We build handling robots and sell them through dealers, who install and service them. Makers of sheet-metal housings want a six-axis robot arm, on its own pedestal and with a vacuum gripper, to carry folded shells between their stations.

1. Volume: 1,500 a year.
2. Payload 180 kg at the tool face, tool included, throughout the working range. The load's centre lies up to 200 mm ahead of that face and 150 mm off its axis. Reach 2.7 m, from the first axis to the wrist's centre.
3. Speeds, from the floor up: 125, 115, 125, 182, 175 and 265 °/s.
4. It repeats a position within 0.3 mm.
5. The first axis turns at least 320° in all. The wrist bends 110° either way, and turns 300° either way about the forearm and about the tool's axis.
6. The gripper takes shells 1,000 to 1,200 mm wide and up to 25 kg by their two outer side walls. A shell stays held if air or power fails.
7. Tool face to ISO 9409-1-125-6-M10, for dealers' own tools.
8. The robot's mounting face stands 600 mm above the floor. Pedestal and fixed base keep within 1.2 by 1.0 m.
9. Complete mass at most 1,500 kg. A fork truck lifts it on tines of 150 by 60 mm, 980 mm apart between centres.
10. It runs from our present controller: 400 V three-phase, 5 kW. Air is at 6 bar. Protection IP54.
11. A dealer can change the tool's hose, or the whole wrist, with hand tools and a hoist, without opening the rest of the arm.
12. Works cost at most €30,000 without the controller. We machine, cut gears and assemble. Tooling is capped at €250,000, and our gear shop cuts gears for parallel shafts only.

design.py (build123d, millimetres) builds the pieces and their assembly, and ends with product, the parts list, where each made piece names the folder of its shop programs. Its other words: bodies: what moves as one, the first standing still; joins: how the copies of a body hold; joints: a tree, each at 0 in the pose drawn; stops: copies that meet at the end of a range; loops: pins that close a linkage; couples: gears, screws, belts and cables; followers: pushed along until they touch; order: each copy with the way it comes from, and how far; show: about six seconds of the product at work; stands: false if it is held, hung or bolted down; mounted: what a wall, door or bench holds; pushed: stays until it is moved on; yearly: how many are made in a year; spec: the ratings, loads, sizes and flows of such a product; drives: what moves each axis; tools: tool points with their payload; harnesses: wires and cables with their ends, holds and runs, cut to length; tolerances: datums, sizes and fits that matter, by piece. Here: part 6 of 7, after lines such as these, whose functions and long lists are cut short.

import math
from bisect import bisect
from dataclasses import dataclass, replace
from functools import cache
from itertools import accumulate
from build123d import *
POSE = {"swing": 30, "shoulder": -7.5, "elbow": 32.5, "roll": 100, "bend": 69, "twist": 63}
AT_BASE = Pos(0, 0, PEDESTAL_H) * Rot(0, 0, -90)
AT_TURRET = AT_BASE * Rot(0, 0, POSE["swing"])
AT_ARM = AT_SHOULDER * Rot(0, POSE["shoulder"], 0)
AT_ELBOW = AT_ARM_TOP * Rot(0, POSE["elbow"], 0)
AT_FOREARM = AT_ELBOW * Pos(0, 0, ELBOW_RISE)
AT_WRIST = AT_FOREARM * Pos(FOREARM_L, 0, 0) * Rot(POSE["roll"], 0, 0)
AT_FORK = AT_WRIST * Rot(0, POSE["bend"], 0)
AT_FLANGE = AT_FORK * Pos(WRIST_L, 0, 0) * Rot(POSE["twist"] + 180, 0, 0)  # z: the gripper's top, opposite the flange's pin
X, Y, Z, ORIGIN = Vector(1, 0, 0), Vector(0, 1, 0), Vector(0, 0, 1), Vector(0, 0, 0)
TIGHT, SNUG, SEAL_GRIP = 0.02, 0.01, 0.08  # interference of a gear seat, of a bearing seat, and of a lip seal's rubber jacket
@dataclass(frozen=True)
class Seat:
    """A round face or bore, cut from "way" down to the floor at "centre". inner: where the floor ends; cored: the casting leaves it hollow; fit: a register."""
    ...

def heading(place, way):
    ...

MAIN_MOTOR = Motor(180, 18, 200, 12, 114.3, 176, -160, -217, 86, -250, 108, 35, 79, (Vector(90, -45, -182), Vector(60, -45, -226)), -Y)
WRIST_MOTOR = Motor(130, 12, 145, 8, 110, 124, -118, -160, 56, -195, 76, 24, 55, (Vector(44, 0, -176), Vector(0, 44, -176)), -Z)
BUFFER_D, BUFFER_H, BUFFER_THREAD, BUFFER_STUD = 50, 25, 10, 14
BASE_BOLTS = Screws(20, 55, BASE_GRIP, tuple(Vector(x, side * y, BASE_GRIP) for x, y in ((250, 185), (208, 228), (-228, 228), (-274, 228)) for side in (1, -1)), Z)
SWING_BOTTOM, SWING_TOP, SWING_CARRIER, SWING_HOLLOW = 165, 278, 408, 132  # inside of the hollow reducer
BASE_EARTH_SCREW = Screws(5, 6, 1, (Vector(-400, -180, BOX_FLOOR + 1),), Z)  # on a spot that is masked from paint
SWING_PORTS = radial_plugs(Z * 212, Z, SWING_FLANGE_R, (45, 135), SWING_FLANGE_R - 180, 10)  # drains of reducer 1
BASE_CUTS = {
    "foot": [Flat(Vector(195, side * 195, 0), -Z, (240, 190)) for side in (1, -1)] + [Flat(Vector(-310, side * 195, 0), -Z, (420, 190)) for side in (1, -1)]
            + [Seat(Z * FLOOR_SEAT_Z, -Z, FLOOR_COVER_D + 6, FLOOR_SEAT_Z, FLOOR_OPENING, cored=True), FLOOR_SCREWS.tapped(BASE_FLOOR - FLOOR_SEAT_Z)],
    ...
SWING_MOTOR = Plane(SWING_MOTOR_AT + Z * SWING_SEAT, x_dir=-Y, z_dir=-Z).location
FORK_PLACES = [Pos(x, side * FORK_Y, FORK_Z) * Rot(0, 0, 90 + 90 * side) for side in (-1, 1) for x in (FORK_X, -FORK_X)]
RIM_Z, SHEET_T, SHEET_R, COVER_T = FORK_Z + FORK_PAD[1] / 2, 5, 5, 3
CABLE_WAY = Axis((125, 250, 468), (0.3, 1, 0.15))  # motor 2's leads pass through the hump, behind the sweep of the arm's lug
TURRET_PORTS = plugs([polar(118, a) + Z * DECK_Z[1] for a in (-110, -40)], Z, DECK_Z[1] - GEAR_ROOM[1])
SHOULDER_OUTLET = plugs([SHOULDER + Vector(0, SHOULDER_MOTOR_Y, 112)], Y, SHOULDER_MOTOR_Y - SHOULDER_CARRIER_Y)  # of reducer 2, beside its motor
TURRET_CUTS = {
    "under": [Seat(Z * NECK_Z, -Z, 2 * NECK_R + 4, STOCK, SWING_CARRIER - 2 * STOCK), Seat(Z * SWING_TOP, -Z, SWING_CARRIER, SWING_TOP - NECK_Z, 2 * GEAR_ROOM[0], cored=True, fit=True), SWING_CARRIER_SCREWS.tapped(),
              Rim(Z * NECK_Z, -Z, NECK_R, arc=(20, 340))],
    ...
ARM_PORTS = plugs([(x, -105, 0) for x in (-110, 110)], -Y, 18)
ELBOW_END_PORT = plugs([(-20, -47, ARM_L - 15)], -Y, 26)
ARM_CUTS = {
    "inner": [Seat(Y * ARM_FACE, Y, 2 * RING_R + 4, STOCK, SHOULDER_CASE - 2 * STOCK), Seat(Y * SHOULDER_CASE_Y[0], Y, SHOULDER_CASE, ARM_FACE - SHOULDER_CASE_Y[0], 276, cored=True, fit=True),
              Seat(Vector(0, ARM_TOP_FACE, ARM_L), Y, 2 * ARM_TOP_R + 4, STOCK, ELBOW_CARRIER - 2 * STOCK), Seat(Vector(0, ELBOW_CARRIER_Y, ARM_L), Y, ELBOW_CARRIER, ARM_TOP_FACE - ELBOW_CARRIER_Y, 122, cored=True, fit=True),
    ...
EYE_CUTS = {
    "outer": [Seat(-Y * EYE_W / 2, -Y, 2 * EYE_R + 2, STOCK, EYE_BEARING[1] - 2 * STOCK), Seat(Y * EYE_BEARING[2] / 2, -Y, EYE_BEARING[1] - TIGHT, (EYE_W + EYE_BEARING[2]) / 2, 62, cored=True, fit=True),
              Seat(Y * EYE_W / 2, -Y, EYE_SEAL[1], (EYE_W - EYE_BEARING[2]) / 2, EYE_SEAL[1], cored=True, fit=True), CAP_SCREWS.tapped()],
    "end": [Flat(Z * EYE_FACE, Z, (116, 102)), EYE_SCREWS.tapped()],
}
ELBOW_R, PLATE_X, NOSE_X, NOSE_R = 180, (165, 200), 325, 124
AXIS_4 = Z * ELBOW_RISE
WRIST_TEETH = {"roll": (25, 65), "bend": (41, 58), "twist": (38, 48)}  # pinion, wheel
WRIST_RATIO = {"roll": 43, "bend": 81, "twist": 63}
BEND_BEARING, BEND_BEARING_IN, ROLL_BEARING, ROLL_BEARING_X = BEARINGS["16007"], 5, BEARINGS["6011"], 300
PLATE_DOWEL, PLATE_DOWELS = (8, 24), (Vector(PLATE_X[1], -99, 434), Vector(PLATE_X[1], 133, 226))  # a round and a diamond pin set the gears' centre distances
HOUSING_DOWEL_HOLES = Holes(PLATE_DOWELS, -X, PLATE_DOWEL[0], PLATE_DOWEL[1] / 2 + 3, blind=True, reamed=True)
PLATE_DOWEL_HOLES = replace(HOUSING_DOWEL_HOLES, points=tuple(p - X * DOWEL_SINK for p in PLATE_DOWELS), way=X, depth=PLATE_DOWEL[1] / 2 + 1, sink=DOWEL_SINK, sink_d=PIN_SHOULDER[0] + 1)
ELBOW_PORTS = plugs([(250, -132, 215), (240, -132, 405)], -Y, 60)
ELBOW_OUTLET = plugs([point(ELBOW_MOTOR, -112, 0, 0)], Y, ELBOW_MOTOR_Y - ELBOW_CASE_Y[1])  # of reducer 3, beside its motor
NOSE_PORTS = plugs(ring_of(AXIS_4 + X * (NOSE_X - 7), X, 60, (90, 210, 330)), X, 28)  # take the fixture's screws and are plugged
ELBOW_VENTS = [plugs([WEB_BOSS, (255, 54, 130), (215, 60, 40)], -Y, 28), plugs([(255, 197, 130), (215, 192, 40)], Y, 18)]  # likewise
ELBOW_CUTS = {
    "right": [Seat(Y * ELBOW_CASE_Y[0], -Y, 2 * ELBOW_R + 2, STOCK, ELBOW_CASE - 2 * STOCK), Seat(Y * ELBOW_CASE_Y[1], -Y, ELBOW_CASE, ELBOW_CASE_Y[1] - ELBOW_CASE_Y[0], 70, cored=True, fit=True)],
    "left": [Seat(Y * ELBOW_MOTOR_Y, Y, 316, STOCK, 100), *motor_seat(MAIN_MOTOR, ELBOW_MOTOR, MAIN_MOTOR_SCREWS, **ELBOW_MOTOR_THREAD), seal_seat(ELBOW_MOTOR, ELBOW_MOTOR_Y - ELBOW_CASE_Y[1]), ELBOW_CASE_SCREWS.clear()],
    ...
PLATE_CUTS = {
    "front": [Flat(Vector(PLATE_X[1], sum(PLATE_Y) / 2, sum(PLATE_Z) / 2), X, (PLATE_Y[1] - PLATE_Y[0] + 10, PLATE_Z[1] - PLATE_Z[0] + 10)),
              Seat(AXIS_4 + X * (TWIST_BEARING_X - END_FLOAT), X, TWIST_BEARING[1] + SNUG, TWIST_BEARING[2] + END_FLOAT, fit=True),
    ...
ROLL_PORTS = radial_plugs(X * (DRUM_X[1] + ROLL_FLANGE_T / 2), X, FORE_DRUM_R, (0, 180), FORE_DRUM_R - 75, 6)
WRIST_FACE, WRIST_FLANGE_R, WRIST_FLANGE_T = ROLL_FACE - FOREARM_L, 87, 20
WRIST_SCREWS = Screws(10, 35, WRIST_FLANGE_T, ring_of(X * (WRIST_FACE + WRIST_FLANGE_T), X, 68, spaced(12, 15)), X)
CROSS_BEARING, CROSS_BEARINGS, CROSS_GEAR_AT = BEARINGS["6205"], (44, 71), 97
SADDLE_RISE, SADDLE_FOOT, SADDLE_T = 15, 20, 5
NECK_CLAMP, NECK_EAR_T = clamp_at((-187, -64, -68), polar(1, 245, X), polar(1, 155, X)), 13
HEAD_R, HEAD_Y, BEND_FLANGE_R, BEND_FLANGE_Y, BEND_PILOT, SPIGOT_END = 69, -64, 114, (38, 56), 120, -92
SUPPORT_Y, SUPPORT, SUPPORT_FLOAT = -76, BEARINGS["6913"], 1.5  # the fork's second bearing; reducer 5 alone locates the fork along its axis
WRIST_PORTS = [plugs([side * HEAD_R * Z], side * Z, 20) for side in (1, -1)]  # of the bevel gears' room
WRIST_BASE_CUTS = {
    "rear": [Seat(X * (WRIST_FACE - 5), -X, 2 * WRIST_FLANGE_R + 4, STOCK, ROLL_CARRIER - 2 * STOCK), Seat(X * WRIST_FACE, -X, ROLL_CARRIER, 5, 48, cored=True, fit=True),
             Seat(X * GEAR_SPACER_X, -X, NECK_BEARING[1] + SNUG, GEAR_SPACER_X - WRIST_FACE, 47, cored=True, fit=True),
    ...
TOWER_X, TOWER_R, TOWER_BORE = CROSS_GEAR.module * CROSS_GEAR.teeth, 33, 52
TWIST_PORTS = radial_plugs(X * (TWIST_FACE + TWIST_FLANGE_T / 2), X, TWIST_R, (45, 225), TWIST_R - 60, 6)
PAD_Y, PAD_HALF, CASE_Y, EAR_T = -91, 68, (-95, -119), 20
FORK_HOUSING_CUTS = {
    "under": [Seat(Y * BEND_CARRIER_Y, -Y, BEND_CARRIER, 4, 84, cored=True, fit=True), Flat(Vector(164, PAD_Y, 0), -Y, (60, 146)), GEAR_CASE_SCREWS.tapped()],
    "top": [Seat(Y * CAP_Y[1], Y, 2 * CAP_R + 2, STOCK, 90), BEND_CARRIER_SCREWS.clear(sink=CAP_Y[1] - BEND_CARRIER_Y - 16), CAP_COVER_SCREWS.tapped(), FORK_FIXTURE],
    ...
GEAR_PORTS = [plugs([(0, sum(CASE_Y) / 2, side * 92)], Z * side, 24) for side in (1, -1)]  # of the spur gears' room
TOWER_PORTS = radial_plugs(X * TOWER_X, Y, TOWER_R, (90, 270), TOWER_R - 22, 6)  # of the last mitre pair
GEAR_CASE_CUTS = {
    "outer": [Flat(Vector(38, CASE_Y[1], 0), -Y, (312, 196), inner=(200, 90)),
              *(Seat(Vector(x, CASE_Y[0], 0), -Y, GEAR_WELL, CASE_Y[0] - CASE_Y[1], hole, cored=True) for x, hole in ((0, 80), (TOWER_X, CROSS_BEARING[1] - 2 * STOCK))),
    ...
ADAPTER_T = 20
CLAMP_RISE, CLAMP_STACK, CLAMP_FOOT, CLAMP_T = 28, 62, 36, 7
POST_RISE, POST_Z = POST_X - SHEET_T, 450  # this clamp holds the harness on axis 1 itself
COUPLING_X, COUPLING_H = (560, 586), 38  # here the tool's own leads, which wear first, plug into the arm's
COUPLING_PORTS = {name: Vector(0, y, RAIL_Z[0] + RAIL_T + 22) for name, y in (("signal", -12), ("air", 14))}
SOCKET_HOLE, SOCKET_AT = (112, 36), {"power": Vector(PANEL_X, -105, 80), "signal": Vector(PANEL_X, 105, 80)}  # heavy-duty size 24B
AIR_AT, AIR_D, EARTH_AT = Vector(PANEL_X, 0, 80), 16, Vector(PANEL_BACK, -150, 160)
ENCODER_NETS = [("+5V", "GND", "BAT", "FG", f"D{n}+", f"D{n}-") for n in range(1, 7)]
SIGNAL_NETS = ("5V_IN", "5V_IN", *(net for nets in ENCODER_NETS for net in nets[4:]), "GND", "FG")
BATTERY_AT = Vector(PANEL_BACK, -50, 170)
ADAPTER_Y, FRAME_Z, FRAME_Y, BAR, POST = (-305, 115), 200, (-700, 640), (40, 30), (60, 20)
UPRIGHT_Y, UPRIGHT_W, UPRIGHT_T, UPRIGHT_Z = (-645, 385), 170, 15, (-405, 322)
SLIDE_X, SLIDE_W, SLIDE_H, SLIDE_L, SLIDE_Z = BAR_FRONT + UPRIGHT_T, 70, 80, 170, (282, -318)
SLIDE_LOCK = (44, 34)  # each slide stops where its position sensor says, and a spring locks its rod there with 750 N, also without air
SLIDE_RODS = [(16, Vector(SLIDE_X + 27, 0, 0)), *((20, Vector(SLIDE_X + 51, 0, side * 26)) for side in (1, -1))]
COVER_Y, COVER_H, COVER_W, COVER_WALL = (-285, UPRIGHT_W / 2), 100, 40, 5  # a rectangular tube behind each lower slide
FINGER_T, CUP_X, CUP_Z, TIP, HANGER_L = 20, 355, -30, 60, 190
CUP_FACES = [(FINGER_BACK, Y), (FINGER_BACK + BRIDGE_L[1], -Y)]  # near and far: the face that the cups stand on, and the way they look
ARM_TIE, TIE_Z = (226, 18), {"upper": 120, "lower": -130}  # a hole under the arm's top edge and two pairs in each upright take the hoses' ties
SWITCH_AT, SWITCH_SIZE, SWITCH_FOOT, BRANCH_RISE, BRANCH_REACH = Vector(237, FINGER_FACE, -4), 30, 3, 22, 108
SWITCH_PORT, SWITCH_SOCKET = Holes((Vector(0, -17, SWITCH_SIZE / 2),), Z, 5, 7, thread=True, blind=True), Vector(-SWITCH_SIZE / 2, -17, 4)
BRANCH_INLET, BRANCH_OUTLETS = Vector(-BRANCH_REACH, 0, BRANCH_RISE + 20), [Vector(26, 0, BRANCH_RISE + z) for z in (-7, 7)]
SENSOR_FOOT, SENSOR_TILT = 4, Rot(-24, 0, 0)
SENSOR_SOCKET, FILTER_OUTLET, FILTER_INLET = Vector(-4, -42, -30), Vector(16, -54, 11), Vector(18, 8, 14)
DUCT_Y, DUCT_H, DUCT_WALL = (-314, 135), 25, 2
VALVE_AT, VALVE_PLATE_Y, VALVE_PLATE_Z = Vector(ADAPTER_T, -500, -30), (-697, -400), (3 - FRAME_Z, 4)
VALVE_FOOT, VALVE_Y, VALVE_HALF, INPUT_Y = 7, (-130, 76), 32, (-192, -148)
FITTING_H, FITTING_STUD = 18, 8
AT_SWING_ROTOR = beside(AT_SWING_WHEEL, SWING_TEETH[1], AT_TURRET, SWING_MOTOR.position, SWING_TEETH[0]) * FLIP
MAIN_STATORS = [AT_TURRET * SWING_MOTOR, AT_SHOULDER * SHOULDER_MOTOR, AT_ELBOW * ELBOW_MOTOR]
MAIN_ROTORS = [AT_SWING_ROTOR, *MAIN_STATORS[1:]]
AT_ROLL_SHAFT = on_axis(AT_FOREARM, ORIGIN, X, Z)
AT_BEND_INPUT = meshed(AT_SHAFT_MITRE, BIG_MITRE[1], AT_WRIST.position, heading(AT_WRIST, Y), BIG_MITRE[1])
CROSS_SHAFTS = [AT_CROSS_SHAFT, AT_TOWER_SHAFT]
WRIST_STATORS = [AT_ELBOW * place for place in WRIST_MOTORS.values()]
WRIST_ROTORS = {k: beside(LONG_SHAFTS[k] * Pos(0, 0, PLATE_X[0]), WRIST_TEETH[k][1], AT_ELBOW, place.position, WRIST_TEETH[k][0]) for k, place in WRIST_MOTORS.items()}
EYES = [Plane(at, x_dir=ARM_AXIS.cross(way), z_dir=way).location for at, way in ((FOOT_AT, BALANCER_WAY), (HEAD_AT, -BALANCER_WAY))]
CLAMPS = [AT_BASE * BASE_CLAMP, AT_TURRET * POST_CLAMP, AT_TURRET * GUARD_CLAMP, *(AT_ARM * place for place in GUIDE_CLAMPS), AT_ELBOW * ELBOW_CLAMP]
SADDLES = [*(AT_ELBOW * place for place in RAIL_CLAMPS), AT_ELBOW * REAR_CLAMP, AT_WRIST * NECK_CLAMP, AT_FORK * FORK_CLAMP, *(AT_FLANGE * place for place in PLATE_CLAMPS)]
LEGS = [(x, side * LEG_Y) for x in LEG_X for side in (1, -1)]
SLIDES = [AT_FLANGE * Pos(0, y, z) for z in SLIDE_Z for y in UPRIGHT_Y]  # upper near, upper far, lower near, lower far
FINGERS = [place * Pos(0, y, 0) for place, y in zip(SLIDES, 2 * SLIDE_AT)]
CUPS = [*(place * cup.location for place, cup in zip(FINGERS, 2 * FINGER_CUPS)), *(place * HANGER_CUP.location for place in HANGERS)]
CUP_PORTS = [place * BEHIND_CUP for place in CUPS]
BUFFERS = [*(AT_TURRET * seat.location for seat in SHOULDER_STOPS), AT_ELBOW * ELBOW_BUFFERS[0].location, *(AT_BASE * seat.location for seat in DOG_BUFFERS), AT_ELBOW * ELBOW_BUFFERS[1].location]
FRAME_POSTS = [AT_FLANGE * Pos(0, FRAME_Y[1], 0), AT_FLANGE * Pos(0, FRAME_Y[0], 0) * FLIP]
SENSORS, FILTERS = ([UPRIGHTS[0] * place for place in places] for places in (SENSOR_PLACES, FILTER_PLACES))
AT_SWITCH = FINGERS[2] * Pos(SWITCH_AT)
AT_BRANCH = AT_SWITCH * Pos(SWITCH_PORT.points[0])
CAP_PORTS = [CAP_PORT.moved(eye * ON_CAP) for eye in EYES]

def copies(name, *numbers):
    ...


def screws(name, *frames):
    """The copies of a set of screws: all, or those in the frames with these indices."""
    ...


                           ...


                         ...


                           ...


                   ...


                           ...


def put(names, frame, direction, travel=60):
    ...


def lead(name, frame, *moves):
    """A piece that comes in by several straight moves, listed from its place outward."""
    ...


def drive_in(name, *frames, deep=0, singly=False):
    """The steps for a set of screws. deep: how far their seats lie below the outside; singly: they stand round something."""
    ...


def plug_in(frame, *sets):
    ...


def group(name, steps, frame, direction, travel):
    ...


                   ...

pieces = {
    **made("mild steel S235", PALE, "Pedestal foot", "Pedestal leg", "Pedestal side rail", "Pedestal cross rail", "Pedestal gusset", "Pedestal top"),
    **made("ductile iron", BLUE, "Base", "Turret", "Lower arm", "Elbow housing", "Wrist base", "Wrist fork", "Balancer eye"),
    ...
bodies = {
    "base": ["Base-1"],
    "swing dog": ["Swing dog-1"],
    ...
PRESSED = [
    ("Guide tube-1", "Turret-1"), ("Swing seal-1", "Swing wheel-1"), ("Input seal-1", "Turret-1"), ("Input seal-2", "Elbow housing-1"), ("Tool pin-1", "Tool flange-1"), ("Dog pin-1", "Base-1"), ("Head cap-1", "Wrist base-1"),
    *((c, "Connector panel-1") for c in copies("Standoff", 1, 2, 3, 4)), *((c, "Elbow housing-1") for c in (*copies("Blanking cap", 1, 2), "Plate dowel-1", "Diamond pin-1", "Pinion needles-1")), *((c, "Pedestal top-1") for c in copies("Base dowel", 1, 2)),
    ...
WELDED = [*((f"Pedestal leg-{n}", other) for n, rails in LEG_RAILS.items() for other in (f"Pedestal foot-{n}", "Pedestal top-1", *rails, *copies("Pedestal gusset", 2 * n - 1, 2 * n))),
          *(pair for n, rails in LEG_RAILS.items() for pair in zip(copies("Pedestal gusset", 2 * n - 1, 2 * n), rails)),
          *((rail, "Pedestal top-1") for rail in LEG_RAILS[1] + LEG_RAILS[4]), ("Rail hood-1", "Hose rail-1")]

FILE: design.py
def overall(axis):
    return WRIST_RATIO[axis] * WRIST_TEETH[axis][1] / WRIST_TEETH[axis][0]


def with_motor(kind, number, frame, *steps):
    return [first(*motor(kind, number), f"{kind} motor rotor-{number}"), *(put(name, frame, Z, 130) for name in steps)]


def cross_shaft(n):
    """It is pressed together on the bench, and goes in as a cartridge."""
    frame = CROSS_SHAFTS[n - 1]
    steps = [first(f"Cross shaft-{n}"), put(bearing("Cross shaft bearing", 2 * n - 1), frame, -Z, 50), put(f"Cross spacer-{n}", frame, Z), put(bearing("Cross shaft bearing", 2 * n), frame, Z, 45),
             put(f"Gear shim-{n + 1}", frame, -Z, 25), put([f"Cross key-{n}", f"Cross gear key-{n}"], frame, X, 10), put(f"Twist mitre gear-{n + 1}", frame, -Z, 25)]
    return [*group(f"cross shaft {n}", steps, frame, Z, 110), put(f"Circlip-{n}", frame, Z, 40)]


CLAMP_NAMES = ["Bundle clamp-1", "Axis clamp-1", *copies("Twin clamp", 1, 2, 3, 4)]


def clamped(number):
    return [put(CLAMP_NAMES[number - 1], CLAMPS[number - 1], X, 15), *drive_in("Clamp screw", number - 1)]


def balancer_eye(k):
    return group(f"eye {k + 1}", [first(f"Balancer eye-{k + 1}"), put(f"Eye seal-{k + 1}", EYES[k], Y, 20), put(bearing("Eye bearing", k + 1), EYES[k], -Y)], EYES[k], -Z, 20) + drive_in("Eye screw", k, singly=True)


def buffers(*numbers):
    return [put(f"Stop buffer-{n}", BUFFERS[n - 1], Z, BUFFER_STUD + 2) for n in numbers]


STUB_STEPS = [
    first("Bend stub-1"), put("Stub seal-1", AT_WRIST, X, 25), put("Needle bearing-1", AT_WRIST, X, 25), *group("twist stub", [first("Twist stub-1"), put(bearing("Stub bearing", 1), AT_WRIST, -X, 45)], AT_WRIST, -X, 260), put("Stub circlip-1", AT_WRIST, -X, 40),
    put(bearing("Neck bearing", 1), AT_WRIST, X, 215), put("Inner spacer-1", AT_WRIST, X, 205), put("Outer spacer-1", AT_WRIST, X, 205), put(bearing("Neck bearing", 2), AT_WRIST, X, 110),
    put("Gear spacer-1", AT_WRIST, X, 100), put("Bend shim-1", AT_WRIST, X, 45), put("Gear shim-1", AT_WRIST, X, 25), put(["Bend stub key-1", "Twist stub key-1"], AT_WRIST, Y, 20),
]
# The stubs' rear ends stand on the press table while their mitre gears are pressed on through the head's bore
WRIST_STEPS = [
    first("Wrist base-1"), *plug_in(AT_WRIST, *WRIST_PORTS), *group("stubs", STUB_STEPS, AT_WRIST, -X, 220), *(put(name, AT_WRIST, -X, 65) for name in ("Neck shim-1", "Neck ring-1", "Neck seal-1")),
    lead("Bend mitre gear-1", AT_WRIST, X * 39, Y * 110), put("Twist mitre gear-1", AT_WRIST, X, 110), put("Head cap-1", AT_WRIST, X, 20), *cross_shaft(1),
    # the input shafts of reducers 5 and 6 come loose, and take their mitre gears on the press before they go in
    {"group": "bend input", "steps": [first(*reducer("Bend", "input")), put("Bend shim-2", AT_WRIST, -Y, 30), put("Bend input key-1", AT_BEND_INPUT, X, 10), put("Bend mitre gear-2", AT_WRIST, -Y, 30)]},
    {"group": "twist input", "steps": [first(*reducer("Twist", "input")), put("Twist mitre gear-4", AT_FORK, -X, 25)]},
    *group("bend reducer", [first(*reducer("Bend", "case", "carrier")), put("@bend input", AT_WRIST, -Y, 60)], AT_WRIST, Y, 50), *drive_in("Bend case screw"),
    put("Wrist fork-1", AT_FORK, Y, 230), *drive_in("Bend carrier screw"), put("Cap cover-1", AT_FORK, Y, 10), *drive_in("Cap cover screw"),
    *group("gear case", [first("Gear case-1"), *plug_in(AT_FORK, *GEAR_PORTS, *TOWER_PORTS), put(bearing("Fork bearing", 1), AT_FORK, Y, 30), put("Fork seal-1", AT_FORK, Y, 15), *cross_shaft(2)], AT_FORK, -Y, 160),
    # reducer 6 lines the gear case up before that is screwed fast
    *group("twist reducer", [first(*reducer("Twist", "case", "carrier")), *plug_in(AT_FORK, *TWIST_PORTS), put("@twist input", AT_FORK, -X, 60)], AT_FORK, X, 80), *drive_in("Twist case screw"), *drive_in("Gear case screw"),
    put("Cross gear-1", AT_FORK, -Y, 30), put("Cross gear-2", AT_FORK, -Y, 30), put(copies("Cross gear washer", 1, 2), AT_FORK, -Y, 10), *drive_in("Cross gear screw"), put("Gear cover-1", AT_FORK, -Y, 10), *drive_in("Gear cover screw"),
    put("Tool flange-1", AT_FORK, X, 15), *drive_in("Flange screw"), put("Tool pin-1", AT_FORK, X, 20),
]
GRIPPER_STEPS = [
    first("Adapter plate-1"), put(copies("Frame bar", 1, 2), AT_FLANGE, X), *drive_in("Adapter screw"), *(put(f"Frame post-{k + 1}", place, Y) for k, place in enumerate(FRAME_POSTS)), *drive_in("Frame post screw"),
    put(copies("Upright", 1, 2), AT_FLANGE, X), *drive_in("Upright screw"), *(put([f"Slide body-{n}", f"Slide carriage-{n}"], AT_FLANGE, X) for n in (1, 2, 3, 4)), *drive_in("Slide screw"),
    put(copies("Slide cover", 1, 2), AT_FLANGE, -X), *drive_in("Slide cover screw", deep=COVER_W), put(copies("Cup arm", 1, 2, 3, 4), AT_FLANGE, -Y), *drive_in("Cup arm screw"),
    *(put(copies(name, 1, 2), AT_FLANGE, X) for name in ("Short bridge", "Long bridge")), *drive_in("Bridge screw", 0, 2, 4, 6), *(put(copies(name, 1, 2), AT_FLANGE, Y) for name in ("Guide plate", "Cup plate")),
    *drive_in("Bridge screw", 1, 3, 5, 7), put(copies("Cup hanger", 1, 2), AT_FLANGE, -Z), *drive_in("Hanger screw"), put([*copies("Part sensor", 1, 2), *copies("Vacuum filter", 1, 2)], AT_FLANGE, X, 40), *drive_in("Sensor screw"),
    *group("vacuum switch", [first("Vacuum switch-1"), put("Branch fitting-1", AT_FLANGE, Z, 10)], AT_FLANGE, -Y, 20), *drive_in("Switch screw"),
    *(put(f"{name}-{n}", place, Z, 15) for name, places in (("Vacuum cup", CUPS), ("Hose fitting", CUP_PORTS)) for n, place in enumerate(places, 1)),
    put("Hose duct-1", AT_FLANGE, Z), *drive_in("Duct screw", deep=DUCT_H), put("Valve plate-1", AT_FLANGE, -X), *drive_in("Valve plate screw"), put("Valve terminal-1", AT_FLANGE, -X), *drive_in("Valve screw"),
    put("Valve guard-1", AT_FLANGE, -X, 140), *drive_in("Valve guard screw"),
]
PANEL_STEPS = [
    first("Connector panel-1"), put(copies("Standoff", 1, 2, 3, 4), AT_BASE, -X, 15), put(copies("Panel socket", 1, 2), AT_BASE, -X, 25), *drive_in("Socket screw"), put("Air union-1", AT_BASE, -X, 30),
    put("Air union nut-1", AT_BASE, X, 25), put("Battery board-1", AT_BASE, X, 10), *drive_in("Board screw"), put("Battery pack-1", AT_BASE, X, 10), *drive_in("Battery screw"),
]
# The robot is built and wired on a turn-over stand, which brings the screws under the base to the top, and goes on its pedestal complete
ROBOT_STEPS = [
    first("Base-1"), *buffers(4, 5), put("Swing dog-1", AT_BASE, Z, 80), put("Dog pin-1", AT_BASE, X, 70),
    # axis 1
    put(reducer("Swing", "case", "carrier", "input"), AT_BASE, Z), *drive_in("Swing case screw"), *plug_in(AT_BASE, *SWING_PORTS), put("Swing wheel-1", AT_BASE, Z), *drive_in("Swing wheel screw"), put("Swing seal-1", AT_BASE, Z, 30),
    *group("turret", [first("Turret-1"), *plug_in(AT_TURRET, TURRET_PORTS, SHOULDER_OUTLET)], AT_BASE, Z, 80), *drive_in("Swing carrier screw"), put("Guide tube-1", AT_BASE, Z, 230),
    {"group": "swing pinion", "steps": [first("Swing pinion-1"), put(bearing("Pinion bearing", 1), AT_SWING_ROTOR, -Z, 90)]},
    *group("swing motor", with_motor("Main", 1, AT_SWING_ROTOR, "Swing motor seal-1", "@swing pinion", "Swing pinion washer-1", "Swing pinion screw-1"), AT_BASE, Z, 170), *drive_in("Main motor screw", 0),
    put("Harness post-1", AT_BASE, Z, 30), *drive_in("Post screw"), *buffers(1, 2), put("Balancer pin-1", AT_TURRET, -Y),
    # axis 2
    put("Input seal-1", AT_TURRET, Y, 30), put(reducer("Shoulder", "case", "carrier"), AT_TURRET, -Y, 20), *drive_in("Shoulder carrier screw"),
    *group("shoulder motor", with_motor("Main", 2, MAIN_ROTORS[1], "Shoulder reducer input-1", "Input gear screw-1"), AT_TURRET, Y, 260), *drive_in("Main motor screw", 1),
    put("Lower arm-1", AT_ARM, -Y, 125), *drive_in("Shoulder case screw", deep=30), *plug_in(AT_ARM, ARM_PORTS, ELBOW_END_PORT), put("Arm cover-1", AT_ARM, Y, 10), *drive_in("Arm cover screw"), put("Balancer pin-2", AT_ARM, -Y),
    # axis 3
    put(reducer("Elbow", "case", "carrier"), AT_ARM, Y, 20), *drive_in("Elbow carrier screw"),
    *group("elbow housing", [first("Elbow housing-1"), put("Input seal-2", AT_ELBOW, Y, 30), *buffers(3, 6), *plug_in(AT_ELBOW, ELBOW_PORTS, ELBOW_OUTLET, NOSE_PORTS, *ELBOW_VENTS),
                             put(copies("Blanking cap", 1, 2), AT_ELBOW, Y, 15), put(["Plate dowel-1", "Diamond pin-1"], AT_ELBOW, -X, 20), put("Pinion needles-1", AT_ELBOW, -X, 100)], AT_ELBOW, Y, 100), *drive_in("Elbow case screw"),
    *group("elbow motor", with_motor("Main", 3, MAIN_ROTORS[2], "Elbow reducer input-1", "Input gear screw-2"), AT_ELBOW, Y, 170), *drive_in("Main motor screw", 2),
    # forearm: the roll and bend wheels are pressed on while their shafts' front ends can still be backed; the twist shaft comes in on the motor plate
    *group("roll shaft", [first("Roll shaft-1"), put("Bend seal-1", AT_ELBOW, -X, 15), put(bearing("Roll shaft bearing", 1), AT_ELBOW, -X), put(copies("Roll key", 1, 2), AT_ROLL_SHAFT, X, 10)], AT_ELBOW, X, 70),
    put("Roll wheel-1", AT_ELBOW, -X, 120), *group("forearm tube", [first("Forearm-1"), put("Root seal-1", AT_ELBOW, -X, 20)], AT_ELBOW, X, 580), *drive_in("Forearm screw", singly=True),
    put(reducer("Roll", "case", "carrier", "input"), AT_ELBOW, X, 130), *drive_in("Roll case screw"), *plug_in(AT_FOREARM, *ROLL_PORTS),
    *group("bend shaft", [first("Bend shaft-1"), put("Twist seal-1", AT_ELBOW, -X, 15), put(bearing("Bend shaft bearing", 1), AT_ELBOW, -X, 50), put("Bend key-1", AT_WRIST, Y, 10)], AT_ELBOW, -X, 790),
    put("Bend circlip-1", AT_ELBOW, -X, 80), put("Bend wheel-1", AT_ELBOW, -X, 80),
    {"group": "twist shaft", "steps": [first("Twist shaft-1"), put("Twist key-1", AT_WRIST, Y, 10), put("Twist wheel-1", AT_ELBOW, -X, 40), put("Bearing retainer-1", AT_ELBOW, -X, 20),
                                       put(bearing("Twist wheel bearing", 1), AT_ELBOW, -X, 20), put("Twist shaft washer-1", AT_ELBOW, -X, 10), *drive_in("Twist shaft screw")]},
    *group("motor plate", [first("Motor plate-1"), put("@twist shaft", AT_ELBOW, X, 25), *drive_in("Retainer screw")], AT_ELBOW, -X, 790), *drive_in("Plate screw", deep=25),
    *(step for n, axis in enumerate(("Roll", "Bend", "Twist"), 1)
      for step in group(f"{axis.lower()} motor", with_motor("Wrist", n, WRIST_ROTORS[axis.lower()], f"Wrist motor seal-{n}", f"{axis} pinion-1", f"Pinion washer-{n}", f"{axis} pinion screw-1"), AT_ELBOW, -X, 150)),
    *drive_in("Wrist motor screw"),
    # the wrist slips onto its splines; the screw under the clamp's pad comes in along that pad
    *group("wrist", WRIST_STEPS, AT_ELBOW, X, 60),
    *(lead(name, AT_WRIST, X * (WRIST_SCREWS.length + 2), heading(NECK_CLAMP, Z) * 200 if (p - NECK_CLAMP.position).length < 35 else Vector(0, p.Y, p.Z) * 2) for name, p in zip(screws("Wrist screw"), WRIST_SCREWS.points)),
    # the balancer is pinned without gas, and charged last
    *group("balancer", [first("Gas spring barrel-1", "Gas spring rod-1"), *balancer_eye(0), *balancer_eye(1)], AT_ARM, -Y, 70), put(copies("Pin washer", 1, 2), AT_ARM, -Y, 40), *drive_in("Pin screw"),
    put(copies("Balancer cap", 1, 2), AT_ARM, -Y, 40), *drive_in("Eye cap screw"), *plug_in(Location(), *CAP_PORTS),
    # guides and rail
    put("Cable guard-1", AT_TURRET, -Y, 50), *drive_in("Guard screw"), put("Harness guide-1", AT_ARM, -Y, 30), *drive_in("Guide screw"), put("Elbow bracket-1", AT_ELBOW, -X, 200), *drive_in("Bracket screw"), *drive_in("Cheek screw"),
    put(["Rear stay-1", "Front stay-1"], AT_ELBOW, Z, 20), *drive_in("Rear stay screw"), *drive_in("Front stay screw"),
    *group("rail", [first("Hose rail-1"), put("Rail hood-1", AT_ELBOW, Z), put("Tool coupling-1", AT_ELBOW, Z), *drive_in("Coupling screw")], AT_ELBOW, Z, 20), put("Cable boot-1", AT_BASE, Z, 20),
    # the harness is laid here, with the base open on three sides and the turret at 0; then its clamps and covers are closed
    *(lead(name, AT_TURRET, -X * 15, Z * 450) for name in ("Axis clamp-1", *screws("Clamp screw", 1))),
    *(step for number in (3, 4, 5, 6) for step in clamped(number)), put("Conduit clamp-3", AT_ELBOW, -X, 15), *drive_in("Conduit clamp screw", 2), put("Conduit clamp-1", AT_ELBOW, Z, 60), *drive_in("Conduit clamp screw", 0, deep=50),
    *drive_in("Base earth screw"), *group("floor cover", [first("Floor cover-1"), put("Vent-1", AT_BASE, -Z, 12), put("Floor gasket-1", AT_BASE, Z, 10), *clamped(1)], AT_BASE, -Z, 120), *drive_in("Floor screw"),
    put("Panel gasket-1", AT_BASE, -X, 10), *group("panel", [*PANEL_STEPS, *drive_in("Earth screw")], AT_BASE, -X, 50), *drive_in("Panel screw"),
    put("Lid gasket-1", AT_BASE, Z, 10), put("Box lid-1", AT_BASE, Z, 10), *drive_in("Lid screw"),
    *(put(f"Fork bracket-{k + 1}", AT_TURRET * place, -Y, 20) for k, place in enumerate(FORK_PLACES)), *drive_in("Fork bolt"),
]
order = [
    first(*copies("Pedestal foot", 1, 2, 3, 4)), put(copies("Pedestal leg", 1, 2, 3, 4), AT_BASE, Z), put(copies("Pedestal side rail", 1, 2), AT_BASE, Z, 100), put(copies("Pedestal cross rail", 1, 2), AT_BASE, Z, 100),
    put("Pedestal top-1", AT_BASE, Z), *(put(f"Pedestal gusset-{k + 1}", AT_BASE, (X * math.copysign(1, LEGS[k // 2][0]), Y * math.copysign(1, LEGS[k // 2][1]))[k % 2]) for k in range(8)),
    put(copies("Base dowel", 1, 2), AT_BASE, Z, 30), *group("robot", ROBOT_STEPS, AT_BASE, Z, 30),
    *(lead(f"Base {part}-{n}", AT_BASE, Z * (BASE_BOLTS.length + 2), Y * math.copysign(500, p.Y)) for n, p in enumerate(BASE_BOLTS.points, 1) for part in ("washer", "bolt")),
    *group("gripper", GRIPPER_STEPS, AT_FLANGE, X, 30), *drive_in("Tool screw"),
    put("Conduit clamp-2", AT_ELBOW, Z, 60), *drive_in("Conduit clamp screw", 1, deep=50), *(put(f"Conduit clamp-{n}", SADDLES[n - 1], X, 15) for n in range(4, 9)), *drive_in("Conduit clamp screw", 3, 4, 6, 7),
    *(lead(name, AT_FLANGE, -X * 50, Z * 400) for name in screws("Conduit clamp screw", 5)),
]


# ---------------------------------------------------------------- wiring
# Supply, from the controller's cabinet through the two sockets in the base:
#   400 V three-phase from a drive stage of its own to each motor: axes 1 to 3 carry 21 A (53 A peak) on 4 mm2, axes 4 to 6 carry 8.4 A (21 A peak) on AWG16, all with PTFE insulation.
#   24 V from the brake outputs, 0.9 A to each motor's brake, on AWG20 in the same plug. The stop circuit in the cabinet cuts both.
#   5 V, 0.13 A for each encoder, through the battery board's fuse; 3.6 V from the backup pack; one data pair each, in a screened cable whose drain wire is earthed at the board.
#   IO-Link, class B, to the gripper's valve terminal: 24 V, 0.3 A for its logic and sensors, and 24 V, 0.8 A for its coils. The one data line sets vacuum and blow-off for each ejector and both coils and
#   the lock of each slide, and reads the vacuum switches, the slides' positions and the two part sensors. Without current a slide's valve shuts and its rod locks; air at 6 bar.
AXES = list(POSE)
MOTORS = [*((MAIN_MOTOR, f"Main motor brake-{n}", place) for n, place in enumerate(MAIN_STATORS, 1)), *((WRIST_MOTOR, f"Wrist motor brake-{n}", place) for n, place in enumerate(WRIST_STATORS, 1))]
CORES = (("U", "red"), ("V", "white"), ("PE", "green-yellow"), ("BK+", "brown"), ("BK-", "blue"), ("W", "black"))  # M23 power insert, 5 + PE: position 3 is the leading earth contact
TOOL_CORES = (("L+", "brown", 0.3), ("2L+", "white", 0.8), ("L-", "blue", 0.3), ("C/Q", "black", 0.02), ("2M", "grey", 0.8))  # M12, pins 1 to 5
TOOL_NETS = [net for net, _, _ in TOOL_CORES]
COLOURS = ("red", "black", "orange", "grey", "blue", "white")
INSERT_X, TERMINAL_TOP = 18, VALVE_AT + Vector(-SHEET_T - 21, 0, VALVE_HALF)


def end(copy, by, frame, where, out, **more):
    return {"on": copy, "by": by, "at": at(frame, where), "out": way(frame, out), **more}


def contacts(copy, socket, names, columns, first_column=0):
    """Crimp contacts at the back of a panel socket, three to a column."""
    spots = {name: SOCKET_AT[socket] + Vector(INSERT_X, 7.5 * (first_column + k // 3) - 3.75 * (columns - 1), 9 * (k % 3 - 1)) for k, name in enumerate(names)}
    return end(copy, "ferrule", AT_BASE, sum(spots.values(), ORIGIN) / len(spots), X, pins={name: at(AT_BASE, spot) for name, spot in spots.items()})


def held(copy, place, rise):
    """A split clamp, closed round the harness once that is laid."""
    return {"by": copy, "at": at(place, X * rise), "along": way(place, Z), "after": copy}


def fork(frame, where, along):
    return {"at": at(frame, where), "along": way(frame, Vector(along).normalized())}


def via(frame, *points):
    return [at(frame, p) for p in points]


def covered(cover, *run):
    return {"via": list(run), "cover": cover}


def coupled(name, side, by):
    """A port in the rear (0) or the front (1) of the tool coupling."""
    return end("Tool coupling-1", by, AT_ELBOW, COUPLING_PORTS[name] + X * COUPLING_X[side], X if side else -X)


def tool_leads(signal, air, pins):
    """The tool's cable and hose, each between two ends."""
    cores = [[net, pin, str(n), colour, amps] for n, ((net, colour, amps), pin) in enumerate(zip(TOOL_CORES, pins), 1)]
    return [{"kind": "5x0.34 robot cable", "d": 5.8, "from": signal[0], "to": signal[1], "cores": cores}, {"kind": "PU hose", "d": 8, "from": air[0], "to": air[1]}]


POWER_PINS = [f"{core}{n}" for n in range(1, 7) for core, _ in CORES]
manipulator = {
    "name": "Manipulator",
    "after": "Cable boot-1",

    "ends": {
        "power": contacts("Panel socket-1", "power", [*POWER_PINS, "PE", "FRAME"], 13),
        "user": contacts("Panel socket-2", "signal", TOOL_NETS, 12),
        "earth": end("Earth screw-1", "ring M5", AT_BASE, EARTH_AT, -Z, row=way(AT_BASE, X)),
        "frame": end("Base earth screw-1", "ring M5", AT_BASE, BASE_EARTH_SCREW.points[0] - Z, Y, row=way(AT_BASE, Z)),
        "air": end("Air union-1", "fitting", AT_BASE, AIR_AT + X * 22, X),
        **{f"board {n}": {"board": "Battery board-1", "ref": f"J{n}", "keyed": "numbered sleeves"} for n in range(1, 7)},
        **{f"{axis} {kind}": end(copy, plug, place, mouth, m.out, keyed="numbered sleeves") for axis, (m, copy, place) in zip(AXES, MOTORS) for kind, plug, mouth in zip(("motor", "encoder"), ("M23 6", "M17 6"), m.sockets)},
        "tool signal": coupled("signal", 0, "M12 5"), "tool air": coupled("air", 0, "fitting"),
    },
    "holds": {
        "signals": fork(AT_BASE, (-405, 75, 150), (0.35, -0.5, -1)),
        "box": fork(AT_BASE, (-300, -10, 72), (1, -0.25, 0)),
        "floor": held("Bundle clamp-1", CLAMPS[0], CLAMP_RISE),
        "post": held("Axis clamp-1", CLAMPS[1], POST_RISE),
        "deck": fork(AT_TURRET, (0, -5, 505), (0, -0.25, 1)),
        "cheek": fork(AT_TURRET, (-75, -205, 480), (-0.3, -0.7, -0.6)),
        "pocket": fork(AT_TURRET, CABLE_WAY.position - CABLE_WAY.direction * 40, CABLE_WAY.direction),
        "swing plugs": fork(AT_TURRET, (62, -135, 560), (-0.5, -0.1, 1)),
        **{name: held(copy, place, CLAMP_RISE) for name, copy, place in zip(("guard", "low", "high", "elbow"), CLAMP_NAMES[2:], CLAMPS[2:])},
        **{f"tool {name}": held(copy, place, CLAMP_STACK) for name, copy, place in zip(("guard", "low", "high", "elbow"), CLAMP_NAMES[2:], CLAMPS[2:])},
        "rear": fork(AT_ELBOW, (-165, -70, 290), (-0.2, 1, 0.15)),
        "left": fork(AT_ELBOW, (-170, 60, 295), Y),
        "elbow plugs": fork(AT_ELBOW, (-50, 300, 265), (0.5, 0.8, -0.3)),
        "bracket": held("Conduit clamp-3", SADDLES[2], SADDLE_RISE), "rail rear": held("Conduit clamp-1", SADDLES[0], SADDLE_RISE),
        "rail": fork(AT_ELBOW, (410, 0, 498), X),
    },
    "runs": [
        covered("ties", "power", 225, "box"), ["air", 190, "box"], ["user", 205, "box"], ["earth", 105, "power"], ["frame", 165, "power"], *([f"board {n}", length, "signals"] for n, length in enumerate((95, 95, 95, 100, 110, 125), 1)), ["signals", 160, "box"],
        # axis 1 turns a slack loop on the base's floor as well as the stretch in the guide tube
        covered("grey sleeve", "box", 295, "floor", 900, *via(AT_BASE, (80, -125, 42), (150, -40, 45), (105, 35, 60), (30, 18, 115), (0, 0, 200)), *via(AT_TURRET, (0, 0, 380)), "post",
                56, "deck", 280, *via(AT_TURRET, (-10, -65, 560), (-42, -150, 542)), "cheek"),
        covered("grey sleeve", "deck", 320, *via(AT_TURRET, (12, 5, 548), (45, 45, 520), (76, 105, 462)), "pocket"),
        covered("sleeve", "pocket", 180, *via(AT_TURRET, (150, 280, 505)), "shoulder motor"), ["pocket", 220, *via(AT_TURRET, (160, 295, 520)), "shoulder encoder"],
        covered("sleeve", "cheek", 380, *via(AT_TURRET, (-95, -215, 425), (-45, -170, 400), (30, -140, 420), (70, -132, 490)), "swing plugs"),
        covered("grey conduit 29", "cheek", 222, *via(AT_TURRET, (-30, -240, 435)), "guard", 670, *via(AT_TURRET, (226, -245, 508), (284, -245, 615), (289, -245, 783)), "low", 458, "high"),
        covered("grey conduit 26", "high", 525, *via(AT_ARM, (-18, -210, 1075)), "elbow"), covered("grey conduit 29", "elbow", 248, *via(AT_ELBOW, (-100, -165, 210), (-138, -125, 270)), "rear"),
        covered("sleeve", "rear", 135, "left", 290, *via(AT_ELBOW, (-130, 200, 290)), "elbow plugs"),
        *(run for breakout, axis, power, encoder in (("swing plugs", "swing", 125, 162), ("rear", "bend", 105, 155), ("rear", "twist", 125, 110), ("left", "roll", 145, 130), ("elbow plugs", "elbow", 140, 205))
          for run in (covered("sleeve", breakout, power, f"{axis} motor"), [breakout, encoder, f"{axis} encoder"])),
        covered("conduit 17", "cheek", 260, *via(AT_TURRET, (-60, -275, 430)), "tool guard", 660, *via(AT_TURRET, (218, -285, 524), (272, -285, 661)), "tool low", 458, "tool high", 535, *via(AT_ARM, (-37, -248, 1075)), "tool elbow",
                410, *via(AT_ELBOW, (-105, -203, 195), (-180, -130, 218), (-160, -30, 219)), "bracket", 708, *via(AT_ELBOW, (-110, 150, 245), (-20, 190, 340), (70, 130, 440), (150, 35, 490), (215, 2, 497)), "rail rear", 103, "rail"),
        ["rail", 115, "tool signal"], ["rail", 160, "tool air"],
    ],
    "wires": [*([f"{core}{n}", f"power.{core}{n}", f"{axis} motor.{pin}", f"{'AWG20' if 'BK' in core else '4 mm2' if n < 4 else 'AWG16'} PTFE flex 600 V {colour}", 0.9 if "BK" in core else 0 if core == "PE" else 21 if n < 4 else 8.4]
                for n, axis in enumerate(AXES, 1) for pin, (core, colour) in enumerate(CORES, 1)), ["PE", "power.PE", "earth.1", "4 mm2 green-yellow"], ["PE0", "power.FRAME", "frame.1", "4 mm2 green-yellow"]],
    "cables": [*({"kind": "screened robot cable, 5 cores of 0.14 mm2 and a drain wire", "d": 4.6, "from": f"board {n}", "to": f"{axis} encoder",
                  "cores": [[net, str(pin), str(pin), colour, 0.13 * (pin < 3)] for pin, (net, colour) in enumerate(zip(nets, COLOURS), 1)]} for n, (axis, nets) in enumerate(zip(AXES, ENCODER_NETS), 1)),
               *tool_leads(("user", "tool signal"), ("air", "tool air"), TOOL_NETS)],
}
tool_loop = {
    "name": "Tool", "after": "@gripper",
    "ends": {"signal": coupled("signal", 1, "M12 5"), "air": coupled("air", 1, "fitting"),
             "valves": end("Valve terminal-1", "M12 5", AT_FLANGE, TERMINAL_TOP + Y * 38, Z), "valve air": end("Valve terminal-1", "fitting", AT_FLANGE, TERMINAL_TOP + Y * 14, Z)},
    "holds": {"rail": fork(AT_ELBOW, (736, 0, 498), X), **{name: held(f"Conduit clamp-{n}", SADDLES[n - 1], SADDLE_RISE) for name, n in (("rail front", 2), ("neck", 4), ("fork", 5), ("plate edge", 6), ("plate near", 7), ("plate far", 8))},
              "terminal": fork(AT_FLANGE, (-15, -370, 118), -Y)},
    "runs": [["signal", 115, "rail"], ["air", 160, "rail"],
             covered("conduit 17", "rail", 104, "rail front", 1490, *via(AT_ELBOW, (950, 25, 505), (1010, 80, 440), (930, 150, 340), (790, 200, 300), (730, 320, 280), (830, 400, 280), (980, 320, 300), (1030, 170, 300)),
                     "neck", 780, *via(AT_WRIST, (-195, -150, -20), (-210, -230, -30), (-210, -315, -50), (-175, -370, -70), (-95, -375, -105), (-5, -320, -140), (10, -235, -140), (-10, -160, -155)),
                     "fork", 1240, *via(AT_FLANGE, (-185, 60, -35), (-195, 140, 35), (-120, 325, 15), (20, 475, -75), (60, 345, 15), (25, 270, 35), (-10, 230, 90)),
                     "plate edge", 102, "plate near", 287, "plate far", 86, "terminal"),
             ["terminal", 135, "valves"], ["terminal", 180, "valve air"]],
    "cables": tool_leads(("signal", "valves"), ("air", "valve air"), [str(n) for n in range(1, 6)]),
}
panel_wiring = {
    "name": "Signal", "after": "Battery pack-1",
    "ends": {"board": {"board": "Battery board-1", "ref": "J7"}, "socket": contacts("Panel socket-2", "signal", [str(pin) for pin in range(1, 17)], 12, 6)},
    "runs": [covered("twisted", "board", 95, "socket")],
    "wires": [[net, f"board.{pin}", f"socket.{pin}", f"AWG24 {'red' if '5V' in net else 'black' if net == 'GND' else 'green' if net == 'FG' else 'blue' if '+' in net else 'white'}", {"5V_IN": 0.4, "GND": 0.8}.get(net, 0)] for pin, net in enumerate(SIGNAL_NETS, 1)],
}
battery_lead = {
    "name": "Battery", "after": "Battery pack-1",
    "ends": {"pack": end("Battery pack-1", "lead", AT_BASE, BATTERY_AT + Vector(12, 26, -16), Y, row=way(AT_BASE, Z), pitch=3), "board": {"board": "Battery board-1", "ref": "J8"}},
    "runs": [["pack", 190, "board"]],
    "wires": [["PACK1", "pack.1", "board.1", "AWG24 red", 0.01], ["GND", "pack.2", "board.2", "AWG24 black", 0.01]],
}


def tied(copy, frame, where, along):
    return {"tie": copy, "at": at(frame, where), "along": way(frame, along)}


def outside(k, x, out, z):
    """A point that stands off the outer face of the near (0) or the far (1) cups' carrier."""
    y, looks = CUP_FACES[k]
    return Vector(x, y, z) - looks * (FINGER_T + out)


def slide_hoses(side, k):
    """From the breakout in front of an upright to its two ties, and from each to the ports of a slide."""
    return [[side, 140, f"{side} upper"], [side, 180, f"{side} lower"],
            *([f"{side} {level}", length, f"slide {n}{port}"] for level, n in (("upper", k + 1), ("lower", k + 3)) for port, length in zip(SLIDE_PORTS, PORT_RUNS[level]))]


def tilted(copy, by, place, where, out, **more):
    return end(copy, by, place * SENSOR_TILT, where, out, **more)


# Station and height of a slide's ports, on the side toward the frame's middle: a and b move it, c frees its rod, s is its sensor's socket
SLIDE_PORTS = {"a": (-60, SLIDE_H / 2), "b": (60, SLIDE_H / 2), "c": (-(SLIDE_L + SLIDE_LOCK[1]) / 2, SLIDE_LOCK[0] / 2), "s": (0, SLIDE_H / 2)}
PORT_RUNS = {"upper": (150, 150, 190, 100), "lower": (170, 170, 210, 125)}
SLIDE_HOSES = [f"{n}{port}" for n in (1, 2, 3, 4) for port in "abc"]
INPUTS = [*(f"slide {n}s" for n in (1, 2, 3, 4)), "sensor 1", "sensor 2", "switch"]
EJECTORS = ["filter 1", "cup 2", "filter 2", "cup 4", "cup 6"]
ON_BAR = Vector(ADAPTER_T + 25, 0, FRAME_Z + 9)
CUP_ENDS = {f"cup {n}": end(f"Hose fitting-{n}", "fitting", place, Z * FITTING_H, Z) for n, place in enumerate(CUP_PORTS, 1)}
# The hoses cross the plane of the shell's wall behind the bridges, and hang in loops that follow the slides
suction = {
    "name": "Suction", "after": "Valve guard screw-2",
    "ends": {**{f"ejector {k + 1}": end("Valve terminal-1", "fitting", AT_FLANGE, VALVE_AT + Vector(-SHEET_T - 55, 17 * (k - 2.5), 29), Z) for k in range(len(EJECTORS))},
             **{f"valve {hose}": end("Valve terminal-1", "fitting", AT_FLANGE, TERMINAL_TOP + Vector(13 * (k % 2) - 6, 12 * (k // 2) - 69, 0), Z) for k, hose in enumerate(SLIDE_HOSES)},
             **{f"input {k + 1}": end("Valve terminal-1", "M8 4", AT_FLANGE, TERMINAL_TOP + Vector(5 - 13 * (k % 3), INPUT_Y[1] - 9 - 13 * (k // 3), 0), Z, keyed="numbered sleeves") for k in range(len(INPUTS))},
             **{f"slide {n}{port}": end(f"Slide body-{n}", "M8 4" if port == "s" else "fitting", place, SLIDE_RODS[0][1] + Y * y + inward * z, inward)
                for n, (place, inward) in enumerate(zip(SLIDES, (-Z, -Z, Z, Z)), 1) for port, (y, z) in SLIDE_PORTS.items()},
             **{f"sensor {n}": tilted(f"Part sensor-{n}", "M8 4", place, SENSOR_SOCKET, -Z, keyed="numbered sleeves") for n, place in enumerate(SENSORS, 1)},
             **{f"filter {n}": end(f"Vacuum filter-{n}", "fitting", place, FILTER_INLET, Y) for n, place in enumerate(FILTERS, 1)},
             "switch": end("Vacuum switch-1", "M8 4", AT_SWITCH, SWITCH_SOCKET, -X, keyed="numbered sleeves"), **{name: CUP_ENDS[name] for name in EJECTORS if name in CUP_ENDS}},
    "holds": {"fan": fork(AT_FLANGE, (0, -510, 105), (1, 0, 0.4)), "split": fork(AT_FLANGE, (70, -505, 122), X),
              "near": fork(AT_FLANGE, (125, -590, 15), (0, -1, -0.6)), "far": fork(AT_FLANGE, (125, 330, 15), (0, 1, -0.6)), "leads": fork(AT_FLANGE, (78, -765, -170), (-0.2, -1, 0.5)),
              "bar near": tied("Frame bar-1", AT_FLANGE, ON_BAR + Y * (DUCT_Y[0] - 45), Y), "bar far": tied("Frame bar-1", AT_FLANGE, ON_BAR + Y * (DUCT_Y[1] + 45), Y),
              **{f"{side} {level}": tied(f"Upright-{k + 1}", AT_FLANGE, (SLIDE_X + 8.5, UPRIGHT_Y[k], z), Z) for k, side in enumerate(("near", "far")) for level, z in TIE_Z.items()},
              "near arm": tied("Branch fitting-1", AT_BRANCH, (-BRANCH_REACH + 12, -9, BRANCH_RISE - 4), (1, 0, -0.6)),
              "far arm": tied("Cup plate-2", FINGERS[3], outside(1, ARM_TIE[0] + 4.8, -FINGER_T / 2, ARM_TIE[1] + 16), (1, 0, -0.3))},
    "runs": [*([f"ejector {k + 1}", 130, "fan"] for k in range(len(EJECTORS))), *([f"valve {hose}", 130 - 5 * (k // 3), "fan"] for k, hose in enumerate(SLIDE_HOSES)),
             *([f"input {k + 1}", 190 + 7 * (k // 3), "fan"] for k in range(len(INPUTS))), ["fan", 75, "split"], covered("blue spiral", "split", 158, "near"), *slide_hoses("near", 0),
             ["near", 160, "filter 1"], ["near", 175, "filter 2"], ["near lower", 175, *via(AT_FLANGE, (88, -690, -190)), "leads"],
             ["leads", 275, *via(AT_FLANGE, (60, -815, -80), (62, -812, 20)), "sensor 1"], ["leads", 115, "sensor 2"],
             ["near lower", 400, *via(SLIDES[2], (110, -60, 115), (105, -150, 160)), *via(FINGERS[2], outside(0, 85, 20, 120), outside(0, 100, 26, 60)), "near arm"], ["near arm", 68, "switch"],
             covered("blue spiral", "split", 222, *via(AT_FLANGE, (105, -470, 165), (75, -425, 210)), "bar near"), {"via": ["bar near", 539, *via(AT_FLANGE, ON_BAR + Vector(0, -90, 2)), "bar far"], "in": "Hose duct-1"},
             covered("blue spiral", "bar far", 300, *via(AT_FLANGE, (85, 250, 185), (120, 280, 90)), "far"), *slide_hoses("far", 1),
             ["far upper", 505, *via(SLIDES[1], (125, 70, -115)), *via(FINGERS[1], outside(1, 230, 60, -100), outside(1, 335, 105, CUP_Z - 15)), "cup 2"],
             ["far lower", 550, *via(SLIDES[3], (125, 60, 120), (110, 150, 130)), *via(FINGERS[3], outside(1, 100, -20, 135), outside(1, 145, -10, 60)), "far arm"],
             ["far arm", 265, *via(FINGERS[3], outside(1, 290, 30, 40), outside(1, 340, 90, 0)), "cup 4"],
             ["far arm", 425, *via(FINGERS[3], outside(1, 285, 40, 15), outside(1, 305, 90, -90), outside(1, 345, 100, CUP_Z - HANGER_L + 20)), "cup 6"]],
    "cables": [*({"kind": "PU hose 6x4", "d": 6, "from": f"ejector {n}", "to": name} for n, name in enumerate(EJECTORS, 1)),
               *({"kind": "PU hose 4x2.5", "d": 4, "from": f"valve {hose}", "to": f"slide {hose}"} for hose in SLIDE_HOSES),
               *({"kind": "3x0.14 robot cable", "d": 3.4, "from": f"input {n}", "to": sensor, "cores": [["L+", "1", "1", "brown", 0.03], ["L-", "3", "3", "blue", 0.03], [f"IN{n}", "4", "4", "black", 0.01]]}
                 for n, sensor in enumerate(INPUTS, 1))],
}


def vacuum_hose(name, start, length, points, finish):
    return {"name": name, "after": "Valve guard screw-2", "ends": {"in": start, "out": finish}, "runs": [["in", length, *points, "out"]], "cables": [{"kind": "PU hose 6x4", "d": 6, "from": "in", "to": "out"}]}


FILTER_ENDS = [tilted(f"Vacuum filter-{n}", "fitting", place, FILTER_OUTLET, -Y) for n, place in enumerate(FILTERS, 1)]
BRANCH_ENDS = [end("Branch fitting-1", "fitting", AT_BRANCH, p, X) for p in BRANCH_OUTLETS]
near_hoses = [
    vacuum_hose("Upper cup", FILTER_ENDS[0], 520, via(FINGERS[0], outside(0, 135, 15, -160), outside(0, 235, 75, -115), outside(0, 335, 105, CUP_Z - 15)), CUP_ENDS["cup 1"]),
    vacuum_hose("Lower arm", FILTER_ENDS[1], 340, via(FINGERS[2], outside(0, 100, -10, 270), outside(0, 115, 40, 205), outside(0, 128, 22, 115)), end("Branch fitting-1", "fitting", AT_BRANCH, BRANCH_INLET, Z)),
    vacuum_hose("Lower cup", BRANCH_ENDS[1], 230, via(FINGERS[2], outside(0, 325, 45, 35), outside(0, 355, 90, 5)), CUP_ENDS["cup 3"]),
    vacuum_hose("Hanger cup", BRANCH_ENDS[0], 390, via(FINGERS[2], outside(0, 305, 45, 0), outside(0, 320, 90, -90), outside(0, 345, 100, CUP_Z - HANGER_L + 20)), CUP_ENDS["cup 5"]),
]
harnesses = [panel_wiring, battery_lead, manipulator, suction, *near_hoses, tool_loop]


def registers(cuts, close=(), datums=(), axes=(), zone=0):
    """The bores of a casting that centre a motor, reducer, bearing or seal, and what else is held closely. Those along the axes, and the dowel holes there, lie within a zone about their places from the datums."""
    def placed(feature): return {"position": zone} if any(abs(feature.way.dot(axis)) > 0.9 for axis in axes) else {}

    every = [f for features in cuts.values() for f in features]
    seats = [{"at": list(s.centre + s.way * s.depth / 2), "d": s.d, "size": "H7" if s.d <= 120 else "H8", "ra": 1.6, **placed(s)} for s in every if isinstance(s, Seat) and s.fit and not s.boss]
    dowels = [{"at": list(p - h.way * h.depth / 2), "d": h.d, "size": "H7", **placed(h)} for h in every if h in (HOUSING_DOWEL_HOLES, PLATE_DOWEL_HOLES) for p in h.points]
    return {"general": "ISO 2768-mK", **({"datums": [list(p) for p in datums]} if datums else {}), "features": [*seats, *dowels, *close]}


CASTINGS = {"Base": BASE_CUTS, "Turret": TURRET_CUTS, "Lower arm": ARM_CUTS, "Balancer eye": EYE_CUTS, "Elbow housing": ELBOW_CUTS, "Motor plate": PLATE_CUTS, "Wrist base": WRIST_BASE_CUTS,
            "Wrist fork": FORK_HOUSING_CUTS, "Gear case": GEAR_CASE_CUTS}
# The pads between fork and gear case line reducer 6 up with the tower's bore
ON_PAD = Vector(164, PAD_Y, 62)
PADS = {name: [{"at": list(ON_PAD), "place": 0.03}] for name in ("Wrist fork", "Gear case")}
# Datums, axes and zone of the bores that set the gears' centre distances: each holds within 0.15, and the backlash of 0.24 stays between 0.13 and 0.35
CENTRES = {
    "Turret": ((Vector(190, 0, SWING_TOP), Vector(SWING_CARRIER / 2, 0, SWING_TOP - 2), SWING_MOTOR.position + Vector(MAIN_MOTOR.pilot / 2, 0, -3)), (Z,), 0.1),
    "Elbow housing": ((Vector(PLATE_X[1], 45, 440), AXIS_4 + Vector(ROLL_BEARING_X + 9, (ROLL_BEARING[1] - SNUG) / 2, 0), PLATE_DOWELS[0] + Vector(6, PLATE_DOWEL[0] / 2, 0)), (X,), 0.08),
    "Motor plate": ((Vector(PLATE_X[1], 45, 440), *(p + Vector(-6, PLATE_DOWEL[0] / 2, 0) for p in PLATE_DOWELS)), (X,), 0.05),
    "Wrist base": ((Vector(0, BEND_FLANGE_Y[1], 80), Vector(0, BEND_FLANGE_Y[1] - 2, BEND_PILOT / 2), Vector(WRIST_FACE, 0, 40)), (X, Y), 0.05),
    "Gear case": ((ON_PAD, Vector(0, SUPPORT_Y - 6, (SUPPORT[1] - SNUG) / 2), Vector(TOWER_X, -CROSS_BEARINGS[1], (CROSS_BEARING[1] - SNUG) / 2)), (X, Y), 0.05),
}

product = {
    "name": "Six-axis industrial robot arm, 180 kg, on a pedestal, with a vacuum gripper",
    "yearly": 1500,
    "pieces": pieces,
    "bodies": bodies,
    "joins": [*([a, b, "press"] for a, b in PRESSED), *([a, b, "weld"] for a, b in WELDED), ["Cable boot-1", "Guide tube-1", "clamp"],  # welds: MIG fillets
              ["Circlip-1", "Wrist base-1", "snap"], ["Circlip-2", "Gear case-1", "snap"], ["Stub circlip-1", "Bend stub-1", "snap"], ["Bend circlip-1", "Roll wheel-1", "snap"], ["Neck ring-1", "Wrist base-1", "snap"]],
